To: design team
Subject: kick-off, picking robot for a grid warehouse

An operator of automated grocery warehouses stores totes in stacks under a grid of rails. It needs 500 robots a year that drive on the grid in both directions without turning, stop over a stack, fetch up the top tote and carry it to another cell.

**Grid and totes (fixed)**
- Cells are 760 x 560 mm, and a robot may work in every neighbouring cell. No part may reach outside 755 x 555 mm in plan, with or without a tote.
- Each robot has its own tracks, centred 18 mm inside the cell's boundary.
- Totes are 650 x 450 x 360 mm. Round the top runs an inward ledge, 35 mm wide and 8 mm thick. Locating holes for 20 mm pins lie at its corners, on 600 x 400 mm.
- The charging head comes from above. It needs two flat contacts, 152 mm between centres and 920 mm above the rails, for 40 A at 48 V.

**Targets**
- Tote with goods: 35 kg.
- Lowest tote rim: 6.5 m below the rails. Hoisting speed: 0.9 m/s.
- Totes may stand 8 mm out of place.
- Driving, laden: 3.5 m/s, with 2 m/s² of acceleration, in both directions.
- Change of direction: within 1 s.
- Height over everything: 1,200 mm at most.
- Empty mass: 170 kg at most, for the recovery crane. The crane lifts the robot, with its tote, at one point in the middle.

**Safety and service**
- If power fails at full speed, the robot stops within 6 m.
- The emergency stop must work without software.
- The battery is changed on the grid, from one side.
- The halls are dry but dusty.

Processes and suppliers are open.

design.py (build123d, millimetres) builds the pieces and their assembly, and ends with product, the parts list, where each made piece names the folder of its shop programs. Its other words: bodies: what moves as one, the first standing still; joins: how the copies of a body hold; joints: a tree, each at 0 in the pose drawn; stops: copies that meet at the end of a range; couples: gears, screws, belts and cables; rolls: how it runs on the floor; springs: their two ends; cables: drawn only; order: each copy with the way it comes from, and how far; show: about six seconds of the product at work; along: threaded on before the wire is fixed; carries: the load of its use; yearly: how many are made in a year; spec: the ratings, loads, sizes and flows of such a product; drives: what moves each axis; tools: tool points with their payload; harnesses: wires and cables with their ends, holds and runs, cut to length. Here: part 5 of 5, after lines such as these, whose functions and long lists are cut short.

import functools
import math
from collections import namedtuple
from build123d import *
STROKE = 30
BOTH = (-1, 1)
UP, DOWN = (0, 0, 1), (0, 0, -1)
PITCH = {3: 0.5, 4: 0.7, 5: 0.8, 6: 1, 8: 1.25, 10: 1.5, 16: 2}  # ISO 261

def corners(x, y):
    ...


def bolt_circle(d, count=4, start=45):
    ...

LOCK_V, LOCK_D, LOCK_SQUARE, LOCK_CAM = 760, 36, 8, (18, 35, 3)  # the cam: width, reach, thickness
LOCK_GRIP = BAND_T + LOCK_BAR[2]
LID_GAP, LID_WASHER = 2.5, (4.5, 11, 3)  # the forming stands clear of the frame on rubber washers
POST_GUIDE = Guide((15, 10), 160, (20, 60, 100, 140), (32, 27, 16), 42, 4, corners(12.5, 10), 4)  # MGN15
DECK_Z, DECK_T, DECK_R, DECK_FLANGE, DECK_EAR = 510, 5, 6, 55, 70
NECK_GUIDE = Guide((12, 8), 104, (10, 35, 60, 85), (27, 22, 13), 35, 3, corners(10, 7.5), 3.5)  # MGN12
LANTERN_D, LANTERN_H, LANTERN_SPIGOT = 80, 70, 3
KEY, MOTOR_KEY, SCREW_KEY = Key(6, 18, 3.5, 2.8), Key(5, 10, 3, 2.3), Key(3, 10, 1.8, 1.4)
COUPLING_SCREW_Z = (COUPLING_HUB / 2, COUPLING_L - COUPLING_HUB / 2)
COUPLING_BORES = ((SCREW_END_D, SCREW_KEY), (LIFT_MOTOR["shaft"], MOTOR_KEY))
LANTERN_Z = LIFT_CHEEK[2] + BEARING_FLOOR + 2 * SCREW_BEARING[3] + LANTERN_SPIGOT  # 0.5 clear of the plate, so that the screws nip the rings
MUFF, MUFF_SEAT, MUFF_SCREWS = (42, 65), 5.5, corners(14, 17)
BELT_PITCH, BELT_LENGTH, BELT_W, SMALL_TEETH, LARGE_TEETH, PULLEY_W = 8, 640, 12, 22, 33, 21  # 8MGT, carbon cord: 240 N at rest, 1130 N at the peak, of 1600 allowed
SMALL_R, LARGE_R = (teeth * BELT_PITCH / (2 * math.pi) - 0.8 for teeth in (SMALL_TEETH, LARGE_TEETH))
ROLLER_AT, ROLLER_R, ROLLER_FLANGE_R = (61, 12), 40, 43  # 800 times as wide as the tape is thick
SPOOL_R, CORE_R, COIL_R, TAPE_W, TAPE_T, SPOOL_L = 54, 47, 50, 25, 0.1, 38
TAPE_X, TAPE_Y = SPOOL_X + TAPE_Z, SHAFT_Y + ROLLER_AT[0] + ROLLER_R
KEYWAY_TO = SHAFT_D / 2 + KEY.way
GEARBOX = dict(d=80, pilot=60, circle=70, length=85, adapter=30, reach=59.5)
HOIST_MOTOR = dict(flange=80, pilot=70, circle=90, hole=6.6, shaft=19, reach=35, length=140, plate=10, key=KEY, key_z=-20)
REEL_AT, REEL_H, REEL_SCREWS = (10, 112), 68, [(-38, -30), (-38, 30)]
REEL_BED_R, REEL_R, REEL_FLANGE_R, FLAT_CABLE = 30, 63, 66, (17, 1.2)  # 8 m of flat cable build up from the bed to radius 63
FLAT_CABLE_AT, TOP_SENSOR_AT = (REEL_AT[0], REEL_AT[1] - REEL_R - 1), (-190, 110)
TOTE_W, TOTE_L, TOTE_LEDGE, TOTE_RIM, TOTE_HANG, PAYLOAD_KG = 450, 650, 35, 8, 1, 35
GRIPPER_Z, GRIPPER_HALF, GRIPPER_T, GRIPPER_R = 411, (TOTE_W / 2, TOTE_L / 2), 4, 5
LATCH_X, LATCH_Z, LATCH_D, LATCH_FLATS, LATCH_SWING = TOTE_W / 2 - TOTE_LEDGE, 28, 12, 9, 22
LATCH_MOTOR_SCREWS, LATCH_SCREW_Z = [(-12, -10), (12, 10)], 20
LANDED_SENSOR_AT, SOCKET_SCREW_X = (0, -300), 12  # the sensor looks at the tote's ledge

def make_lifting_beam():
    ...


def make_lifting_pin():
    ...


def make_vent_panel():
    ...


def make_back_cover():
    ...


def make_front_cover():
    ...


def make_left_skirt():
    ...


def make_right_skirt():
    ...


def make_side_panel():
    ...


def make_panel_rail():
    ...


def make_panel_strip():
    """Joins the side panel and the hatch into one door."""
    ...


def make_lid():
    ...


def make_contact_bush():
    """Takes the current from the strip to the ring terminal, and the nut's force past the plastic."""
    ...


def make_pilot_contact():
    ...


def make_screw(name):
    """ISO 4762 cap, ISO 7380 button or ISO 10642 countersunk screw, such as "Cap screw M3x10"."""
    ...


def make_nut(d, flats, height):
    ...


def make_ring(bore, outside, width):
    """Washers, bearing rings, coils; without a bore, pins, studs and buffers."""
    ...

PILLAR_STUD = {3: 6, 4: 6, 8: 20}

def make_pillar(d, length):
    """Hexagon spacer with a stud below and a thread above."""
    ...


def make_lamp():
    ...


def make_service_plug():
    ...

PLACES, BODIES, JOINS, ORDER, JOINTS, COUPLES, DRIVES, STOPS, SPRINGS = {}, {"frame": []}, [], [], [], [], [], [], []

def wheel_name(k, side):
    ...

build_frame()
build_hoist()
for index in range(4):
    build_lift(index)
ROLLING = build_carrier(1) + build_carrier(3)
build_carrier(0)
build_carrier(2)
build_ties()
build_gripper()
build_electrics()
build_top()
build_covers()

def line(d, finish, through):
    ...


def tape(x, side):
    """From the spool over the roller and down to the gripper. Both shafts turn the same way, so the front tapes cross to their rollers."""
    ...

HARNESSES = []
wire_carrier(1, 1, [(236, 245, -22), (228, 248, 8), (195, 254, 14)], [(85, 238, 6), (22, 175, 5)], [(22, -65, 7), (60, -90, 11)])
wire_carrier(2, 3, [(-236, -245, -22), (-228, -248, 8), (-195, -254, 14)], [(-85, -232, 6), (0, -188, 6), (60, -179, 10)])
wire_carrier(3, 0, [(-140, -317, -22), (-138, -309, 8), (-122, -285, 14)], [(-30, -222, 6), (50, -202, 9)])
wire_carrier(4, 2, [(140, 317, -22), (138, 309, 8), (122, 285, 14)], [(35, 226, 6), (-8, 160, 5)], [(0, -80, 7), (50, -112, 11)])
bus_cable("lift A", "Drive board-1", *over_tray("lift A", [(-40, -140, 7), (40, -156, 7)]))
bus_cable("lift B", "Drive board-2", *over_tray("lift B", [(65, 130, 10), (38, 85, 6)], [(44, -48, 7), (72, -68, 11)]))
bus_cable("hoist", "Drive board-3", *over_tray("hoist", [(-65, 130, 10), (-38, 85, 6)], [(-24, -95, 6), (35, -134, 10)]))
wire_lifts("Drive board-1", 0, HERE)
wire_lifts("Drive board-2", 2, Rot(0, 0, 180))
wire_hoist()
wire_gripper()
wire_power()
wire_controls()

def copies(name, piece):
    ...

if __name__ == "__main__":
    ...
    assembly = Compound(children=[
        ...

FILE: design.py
        *copies("Contact stud", make_ring(0, 5, 15)),  # Contact stud
        *copies("Contact bush", make_contact_bush()),  # Contact bush
        *copies("Nut M5", make_nut(5, 8, 4.7)),  # Nut M5
        *copies("Pilot contact", make_pilot_contact()),  # Pilot contact
        *copies("Thin nut M5", make_nut(5, 8, 2.5)),  # Thin nut M5
        *copies("Lifting beam", make_lifting_beam()),  # Lifting beam
        *copies("Pillar M4x15", make_pillar(4, 15)),  # Pillar M4x15
        *copies("Lifting pin", make_lifting_pin()),  # Lifting pin
        *copies("Nut M16", make_nut(16, 24, 14.8)),  # Nut M16
        *copies("Lid", make_lid()),  # Lid
        *copies("Lid washer", make_ring(*LID_WASHER)),  # Lid washer
        *copies("Lamp", make_lamp()),  # Lamp
        *copies("Service plug", make_service_plug()),  # Service plug
        *copies("Pillar M4x25", make_pillar(4, 25)),  # Pillar M4x25
        *copies("Pillar M4x50", make_pillar(4, 50)),  # Pillar M4x50
        *copies("Vent panel", make_vent_panel()),  # Vent panel
        *copies("Button screw M4x8", make_screw("Button screw M4x8")),  # Button screw M4x8
        *copies("Pillar M3x28", make_pillar(3, 28)),  # Pillar M3x28
        *copies("Front cover", make_front_cover()),  # Front cover
        *copies("Countersunk screw M3x8", make_screw("Countersunk screw M3x8")),  # Countersunk screw M3x8
        *copies("Side panel", make_side_panel()),  # Side panel
        *copies("Panel rail", make_panel_rail()),  # Panel rail
        *copies("Panel strip", make_panel_strip()),  # Panel strip
        *copies("Button screw M4x16", make_screw("Button screw M4x16")),  # Button screw M4x16
        *copies("Right skirt", make_right_skirt()),  # Right skirt
        *copies("Back cover", make_back_cover()),  # Back cover
        *copies("Left skirt", make_left_skirt()),  # Left skirt
    ])


def thread(d, start, end, male=False, pitch=None):
    return {"male": male, "d": d, "pitch": pitch or PITCH[d], "from": list(start), "to": list(end)}


def upright(d, points, z0, z1, male=False, pitch=None):
    return [thread(d, (*p, z0), (*p, z1), male, pitch) for p in points]


def block_threads(guide):
    return upright(3, guide.screws, guide.block[2], guide.block[2] - guide.thread)


def made(material, finish, *names, **more):
    return {name: {"folder": name.lower().replace(" ", "_"), "material": material, "finish": finish, **more} for name in names}


def bought(name, material, finish, grams, threads=(), **more):
    return {"bought": name, "material": material, "finish": finish, "grams": grams, **({"threads": list(threads)} if threads else {}), **more}


def pillar(name):
    d, length = map(int, name.split("M")[1].split("x"))
    return bought(f"hexagon spacer M{d} x {length}, male and female", "steel", "zinc steel", round(0.019 * d * d * length, 1),
                  upright(d, CENTRE, 0, -PILLAR_STUD[d], True) + upright(d, CENTRE, length, length - min(2.5 * d, length - 1)))


CENTRE = [(0, 0)]
STANDARDS = {"Cap": "ISO4762", "Button": "ISO7380", "Countersunk": "ISO10642", "Set": "ISO4026"}
BRIGHT = ("Countersunk screw M3x8", "Countersunk screw M5x25", "Button screw M4x12", "Button screw M4x16", "Button screw M5x10")
LIFT_SERVO = "brushless servo motor 48 V 400 W, 1.27 N m, 60 mm flange, with 24 V power-off brake of 2 N m and RS-485 absolute encoder"
HOIST_SERVO = "brushless servo motor 48 V 750 W, 2.39 N m, 80 mm flange, with 24 V power-off brake and batteryless multi-turn RS-485 encoder"
HUB_MOTOR = "frameless brushless outer-rotor motor 141 x 22, 48 V 400 W, 8 N m"
PLANETARY = "planetary gearbox 10:1, size 80, with long output shaft"
RIGID_COUPLING = "two-piece rigid shaft coupling, keyed bore 20"
BALL_SCREW = "ball screw 16 x 5 with flanged nut and machined end"
WORM_MOTOR = "self-locking worm gear motor 24 V 10 W, 20 rpm, 3 N m, hollow shaft 12, with Hall encoder"
REEL = "spring cable reel with slip ring, 8 m of 4-core flat cable 17 x 1.2"
IDLER = "flat belt idler 56 x 17 on ball bearings, bore 8"
LOCK = "quarter-turn lock 22 mm, square key, with stops and detents"
ENCODER = "sealed incremental shaft encoder 24 V, 1024 lines"
ALL_LIFTS = lambda end, side: {"front lift": end - STROKE, "back lift": end - STROKE, "left lift": side, "right lift": side}
WINCH = lambda angle: {"hoist": angle, "cable reel": angle * COIL_R / REEL_R, **{body: angle * COIL_R / ROLLER_R for body in BODIES if body.endswith("roller")}}
LATCHES = lambda angle: {"left latch": angle, "right latch": angle}

product = {
    "name": "Grid warehouse picking robot",
    "yearly": 500,
    "pieces": {
        **made("ABS", "#8fa312 plastic", "Lid"),
        **made("PC-ABS", "#e6e5e8 plastic", "Vent panel", "Front cover", "Back cover", "Left skirt", "Right skirt"),
        **made("PC-ABS V0", "#dcd8d0 plastic", "Charging plate"),
        **made("aluminium 5052-H32", "#e6e5e8 paint", "Side panel", "Switch bracket"),
        **made("aluminium 5052-H32", "aluminium", "Side tie", "End tie", "Battery tray", "Board tray", "Battery strap", "Gripper plate"),
        **made("aluminium 6063-T6", "aluminium", "Post right", "Post left", "Corner cap", "Lifting beam", "Lift cheek", "Panel rail", "Panel strip"),
        **made("aluminium 6061-T6", "aluminium", "Top frame", "End carrier", "Side carrier", "Nut block", "Bearing plate", "Lantern", "Hoist cheek right", "Hoist cheek left",
               "Gearbox mount", "Spool", "Tape clamp", "Measuring arm", "Measuring wheel", "Spring seat"),
        **made("aluminium A380", "#55575b paint", "Wheel shell"),
        **made("aluminium A380", "aluminium", "Stator hub"),
        **made("mild steel S235", "zinc steel", "Deck", "Clamp jaw"),
        **made("mild steel S235", "blackened steel", "Neck plate"),
        **made("steel C45", "steel", "Axle"),
        **made("stainless steel 304", "stainless steel", "End band", "Side band", "Hook"),
        **made("stainless steel 303", "stainless steel", "Hoist half shaft", "Latch shaft", "Lifting pin"),
        **made("copper", "copper", "Charging contact", "Pilot contact"),
        **made("acetal (POM)", "white plastic", "Tape roller", "Latch bearing", "Locating pin", "Docking post"),
        **made("TPU", "#3c3d40 plastic", "Tyre"),
        **made("TPU", "black plastic", "Hub cap"),
        **made("stainless steel 304", "stainless steel", "Arm spring"),
        **made("FR4", "green", "Drive board", "Main board", "Gripper board", "Wheel board"),
        **made("aluminium 6061-T6", "aluminium", "Idler post", "Lock bar"),
        **made("stainless steel 304", "stainless steel", "Hatch"),
        **made("copper", "copper", "Contact bush"),
        **made("bronze CuSn12", "bronze", "Lift dog"),
        # screws, set screws and spacers come with a locking patch to DIN 267-28
        **{name: {"bought": f"{STANDARDS[name.split()[0]]} {name.split()[-1]}", **({"finish": "stainless steel"} if name in BRIGHT else {})} for name in PLACES if " screw M" in name},
        **{name: pillar(name) for name in PLACES if name.startswith("Pillar")},
        **{f"Nut M{d}": {"bought": f"ISO4032 M{d}"} for d in (5, 6, 8, 16)},
        **{f"{kind} bearing {ring}": {"bought": f"BEARING {size}"} for kind, size in (("Wheel", 6003), ("Hoist", 6004)) for ring in ("inner", "outer")},
        **{f"Screw bearing {ring}": bought("angular contact ball bearing 7201, 12 x 32 x 10", "steel", "steel", grams) for ring, grams in (("inner", 11), ("outer", 25))},
        "Thin nut M12": {"bought": "ISO4035 M12x1"},
        "Thin nut M5": {"bought": "ISO4035 M5"},
        "Lock nut M6": {"bought": "ISO7040 M6"},
        "Clinch nut": {"bought": "CLINCH M4"},
        "Sensor nut": {"bought": "ISO4035 M8x1"},
        "Contact stud": {"bought": "STUD M5x15"},
        "Stop pin": {"bought": "ISO2338 4x16"},
        "Dowel 4x8": {"bought": "ISO2338 4x8"},
        "Dowel 6x12": {"bought": "ISO2338 6x12"},
        "Keeper pin": {"bought": "ISO2338 6x55"},
        "Washer M8": {"bought": "ISO7089 M8"},
        "Board support": bought("nylon hexagon spacer M3 x 6 with a stud", "PA6", "white plastic", 0.2, upright(3, CENTRE, 0, -PILLAR_STUD[3], True)),
        "Thumb screw": bought("knurled thumb screw DIN 653 M6 x 10", "steel", "zinc steel", 20, upright(6, CENTRE, 0, -10, True)),
        "Lid washer": bought("rubber washer 4.5 x 11 x 3", "rubber EPDM", "black rubber", 0.3),
        "Dock cushion": bought("rubber ring 29 x 36 x 4", "rubber NBR", "black rubber", 1.5),
        "Panel nut": bought("panel nut M22 x 1.5", "brass", "chrome", 6, upright(22, CENTRE, 0, 4, pitch=1.5)),
        "Shaft washer": bought("large washer ISO 7093, 8.4 x 24 x 2", "steel", "zinc steel", 6),
        "Hook washer": bought("large washer ISO 7093, 5.3 x 15 x 1.2", "steel", "zinc steel", 1.5),
        "Spool spacer": bought("spacer ring 20 x 26 x 4", "steel", "steel", 7),
        "Key": bought("parallel key DIN 6885 A 6 x 6 x 18", "steel", "steel", 5),
        "Motor key": bought("parallel key DIN 6885 A 5 x 5 x 10", "steel", "steel", 1.8),
        "Screw key": bought("parallel key DIN 6885 A 3 x 3 x 10", "steel", "steel", 0.7),
        "Circlip": bought("circlip DIN 471 17 x 1", "spring steel", "blackened steel", 1, flexible=True),
        "Roller screw": bought("shoulder screw ISO 7379 10 x 40, M8", "steel", "blackened steel", 39, upright(8, CENTRE, 0, -13, True)),
        "Arm screw": bought("precision shoulder screw 8 x 12, M6 with short thread", "steel", "blackened steel", 12, upright(6, CENTRE, 0, -8, True)),
        "Hub stator": bought(HUB_MOTOR, "steel and copper", "copper", 750),
        "Hub rotor": bought(HUB_MOTOR, "steel", "steel", 330),
        "Motor plug": bought("moulded angle plug with MR30 contacts and a fixing ear", "PA6", "black plastic", 4),
        "Encoder ring": bought("magnetic encoder ring 48 x 6", "steel", "black plastic", 10),
        "Read head": bought("magnetic encoder read head 5 V", "plastic", "blue plastic", 3),
        "Wheel seal": bought("lip seal 134 x 141 x 3, steel-cased, lip outside", "rubber NBR", "black rubber", 9),
        "Guide rail": bought("profile rail MGN15 x 160", "hardened steel", "steel", 170),
        "Guide block": bought("miniature linear guide block, size 15, with wipers", "steel", "steel", 59, block_threads(POST_GUIDE)),
        "Neck rail": bought("profile rail MGN12 x 104", "hardened steel", "steel", 68),
        "Neck block": bought("miniature linear guide block, size 12, with wipers", "steel", "steel", 34, block_threads(NECK_GUIDE)),
        "Ball screw": bought(BALL_SCREW, "hardened steel", "steel", 180, upright(12, CENTRE, LANTERN_Z - LANTERN_SPIGOT - 2, LANTERN_Z + 9, True, 1)),
        "Ball nut": bought(BALL_SCREW, "hardened steel", "steel", 200),
        "Coupling": bought("jaw coupling 30 x 35, keyed bores 10 and 14", "aluminium", "aluminium", 50,
                           [thread(4, (0, -15, z), (0, -d / 2 - key.way, z)) for z, (d, key) in zip(COUPLING_SCREW_Z, COUPLING_BORES)]),
        "Lift motor": bought(LIFT_SERVO, "aluminium and steel", "black paint", 1300),
        "Lift motor rotor": bought(LIFT_SERVO, "steel", "steel", 350),
        "Lower buffer": bought("rubber buffer 12 x 6", "rubber NBR", "black rubber", 1),
        "Upper buffer": bought("rubber buffer 12 x 20", "rubber NBR", "black rubber", 3),
        "End sensor": bought("inductive proximity sensor M8, 24 V, range 2 mm on all metals", "brass", "chrome", 10, upright(8, CENTRE, 0, 28, True, 1)),
        "Light sensor": bought("diffuse photoelectric sensor M8, 24 V", "brass", "chrome", 10, upright(8, CENTRE, 0, 28, True, 1)),
        "Cell laser": bought("laser sensor 24 V, class 1", "plastic", "#9c1c24 plastic", 20),
        "Measuring encoder": bought(ENCODER, "aluminium", "black paint", 20),
        "Encoder shaft": bought(ENCODER, "steel", "steel", 7),
        "Measuring tread": bought("rubber tread ring 50 x 55 x 9", "rubber NBR", "black rubber", 5),
        "Hoist motor": bought(HOIST_SERVO, "aluminium and steel", "black paint", 2700),
        "Hoist motor rotor": bought(HOIST_SERVO, "steel", "steel", 750),
        "Gearbox case": bought(PLANETARY, "steel", "blackened steel", 1500, upright(6, bolt_circle(GEARBOX["circle"]), 0, -12)
                               + upright(6, bolt_circle(HOIST_MOTOR["circle"]), -GEARBOX["length"], 12 - GEARBOX["length"])),
        "Gearbox input": bought(PLANETARY, "steel", "steel", 220, [thread(4, (0, -18, 18 - GEARBOX["length"]), (0, -HOIST_MOTOR["shaft"] / 2 - KEY.way, 18 - GEARBOX["length"]))]),
        "Gearbox output": bought(PLANETARY, "steel", "steel", 430, upright(8, CENTRE, GEARBOX["reach"], GEARBOX["reach"] - 18)),
        "Small pulley": bought(f"toothed pulley 8MGT, {SMALL_TEETH} teeth, keyed bore 20", "steel", "blackened steel", 300),
        "Large pulley": bought(f"toothed pulley 8MGT, {LARGE_TEETH} teeth, no flanges, keyed bore 20", "steel", "blackened steel", 750, [thread(4, (LARGE_R - 3.5, 0, PULLEY_W / 2), (KEYWAY_TO, 0, PULLEY_W / 2))]),
        "Muff cap": bought(RIGID_COUPLING, "steel", "blackened steel", 230),
        "Muff base": bought(RIGID_COUPLING, "steel", "blackened steel", 250, [thread(6, (-0.5, *p), (-12, *p)) for p in MUFF_SCREWS]),
        "Belt": bought(f"toothed belt 8MGT-{BELT_LENGTH}-{BELT_W}, polyurethane with carbon cord", "rubber PU", "black rubber", 36),
        "Idler hub": bought(IDLER, "steel", "steel", 50),
        "Idler": bought(IDLER, "aluminium", "aluminium", 100),
        "Tape": bought("stainless hoist tape 25 x 0.1, 9 m, wound", "stainless spring steel 301", "stainless steel", 178),
        "Reel stand": bought(REEL, "steel", "black paint", 450),
        "Reel drum": bought(REEL, "plastic", "#d8a400 plastic", 550),
        "Reel cable": bought(REEL, "plastic and copper", "black plastic", 260),
        "Cable socket": bought("flat cable end with strain relief and leads", "plastic", "black plastic", 20, upright(4, [(s * SOCKET_SCREW_X, 0) for s in BOTH], 0, 10)),
        "Latch motor": bought(WORM_MOTOR, "zinc and steel", "zinc steel", 350, upright(4, LATCH_MOTOR_SCREWS, 0, 10)),
        "Latch output": bought(WORM_MOTOR, "steel", "steel", 60, [thread(4, (-13, 0, LATCH_SCREW_Z), (-LATCH_D / 2, 0, LATCH_SCREW_Z))]),
        "Battery": bought("lithium-ion battery pack 48 V 36 Ah, with protection circuit, thermistor and a fused, switched charge port", "aluminium case", "#2a3f66 paint", 12000),  # 7.3 kg of it cells
        "Edge clip": bought("cable clip for plate edges of 5 mm, bundle 8 to 9", "PA6", "black plastic", 1.5),
        "Thick grommet": bought("grommet for a hole of 40 in sheet of 5", "rubber EPDM", "black rubber", 7),
        "Thin grommet": bought("grommet for a hole of 40 in sheet of 3", "rubber EPDM", "black rubber", 6),
        "Contactor": bought("DC contactor 100 A, coil 24 V", "plastic", "black plastic", 190),
        "Fuse": bought("bolt-down fuse 58 V 50 A in its holder", "plastic", "#9c1c24 plastic", 50),
        "Braking resistor": bought("aluminium-clad braking resistor 2 ohm 500 W, with thermal cut-out", "aluminium", "aluminium", 1100),
        "Radio": bought("5 GHz radio modem 24 V 6 W, three aerial ports", "aluminium", "dark grey paint", 280),
        "Fan": bought("fan 80 x 25, 24 V 2 W", "plastic", "black plastic", 85),
        "Isolator": bought("rotary battery isolator switch 48 V 100 A", "plastic", "black plastic", 160, upright(4, [(-28, 0), (28, 0)], 0, 9)),
        "Stop button": bought("emergency stop button 22 mm, two break contacts", "plastic", "#a01822 plastic", 40, upright(22, CENTRE, 0, -14, True, 1.5)),
        "Reset button": bought("push button 12 mm, 24 V", "plastic", "black plastic", 8, upright(12, CENTRE, 0, -20, True, 1)),
        "Lamp": bought("LED dome lamp 24 V 1 W, green and amber", "PC", "#b4c0a4 plastic", 45, upright(22, CENTRE, 0, -16, True, 1.5)),
        "Aerial": bought("whip aerial 5 GHz, SMA", "plastic", "black plastic", 22, upright(6.35, CENTRE, 0, 8, pitch=0.706)),
        "Aerial socket": bought("SMA bulkhead socket with pigtail", "brass", "chrome", 20, upright(6.35, CENTRE, 10, 17, True, 0.706) + upright(12, CENTRE, 0, -12, True, 1)),
        "Service plug": bought("snap-in blanking plug for 18 mm", "TPE", "black plastic", 2),
        "Band lock": bought(LOCK, "zinc", "chrome", 70, upright(22, CENTRE, 0, 0.1 - LOCK_GRIP, True, 1.5)),
        "Lock spindle": bought(LOCK, "zinc", "chrome", 15, upright(5, CENTRE, 0.2 - LOCK_GRIP - LOCK_CAM[2], 9.2 - LOCK_GRIP - LOCK_CAM[2])),
        "Lock cam": bought("cam 35 for a quarter-turn lock", "steel", "zinc steel", 16),
    },
    "bodies": BODIES,
    "joins": JOINS,
    "joints": JOINTS,
    "stops": STOPS,
    "couples": COUPLES,
    "springs": SPRINGS,
    "drives": DRIVES,
    "tools": [{"on": "Gripper plate-1", "at": [0, 0, GRIPPER_Z], "payload_kg": PAYLOAD_KG}],
    "rolls": {"along": [-1, 0, 0], "wheels": ROLLING},  # on its end wheels it runs across this way as well
    # 48 V, 50 A in AWG6: pack, fuse, isolator, contactor, main board; four wheels at their rating draw 39 A, and the hoist never runs with them.
    # 48 V, 25 A: a fused branch in the bus cable of each of the seven drives, two cores of 1.5 mm2 to a pole; a carrier draws 20 A at its rating, the hoist 18 A.
    #   A start to full speed at peak torque lasts under a second and draws 30 A rms a branch, 60 A in all, which the fuses bear for minutes.
    # 48 V, 5 A: taken off ahead of the contactor and fused on the main board, for the logic of all boards, and to charge the drives before the contactor closes.
    # 24 V, 3 A: made from this on the main board and on each drive; it leaves them through fuses of 1 A for sensors, fans, lamp and radio, and 2 A for the gripper.
    # 5 V and 3.3 V are made on each board for its encoders and controller, and 12 V for the gate drivers.
    # Hub motors, read heads, cell laser, measuring encoder: the wheel board on their carrier, by their own leads.
    # Lift motors with brakes, encoders and end sensors: the two lift drives, two lifts each.
    # Hoist motor with brake and encoder, top sensor, back fan: the hoist drive.
    # Latch motors and landed sensor: the gripper board, which has 24 V and CAN from the hoist drive through the reel's slip ring and flat cable.
    # Stop button: two break contacts to the main board, fused at 3 A. One drops the contactor. The other feeds the stop line, which enables the bridges and supplies
    #   the five brakes (1 A fuse each) and the wheels' relays: without it the brakes close, and the relays put each hub motor on three resistors, which stop the robot.
    # Braking resistor: the main board's chopper, which works without controller or stop line; 2 ohm take 1600 W at 56.6 V.
    # Reset button, lamp, radio, front fan, pilot contacts and the pack's data: the main board. The charging contacts go to the pack's own charge port.
    "cables": [*(tape(a * TAPE_X, b) for a, b in corners(1, 1)),
               # the reel's flat cable has four cores: 24 V, ground and the CAN pair
               line(2, "black rubber", [("frame", (*FLAT_CABLE_AT, DECK_Z + REEL_H), DOWN), ("gripper", (*FLAT_CABLE_AT, GRIPPER_Z + GRIPPER_T + 32), DOWN)])],
    "harnesses": HARNESSES,
    "order": ORDER,
    "show": [
        {"move": {"roll": 760}, "seconds": 1.3},
        {"move": ALL_LIFTS(0, 0), "seconds": 0.4},
        {"move": {**WINCH(410), **LATCHES(LATCH_SWING)}, "seconds": 1.2},
        {"move": LATCHES(0), "seconds": 0.4},
        {"move": WINCH(0), "seconds": 1.2},
        {"move": ALL_LIFTS(0, STROKE), "seconds": 0.4},
        {"move": {wheel_name(k, side): 400 for k in (0, 2) for side in BOTH}, "seconds": 1.1}],
    "carries": [{"on": [f"Hook-{n}" for n in (1, 2, 3, 4)], "newtons": 345}],
    "spec": {"size": [755, 555, None], "grams": 150000, "volts": 48},
}
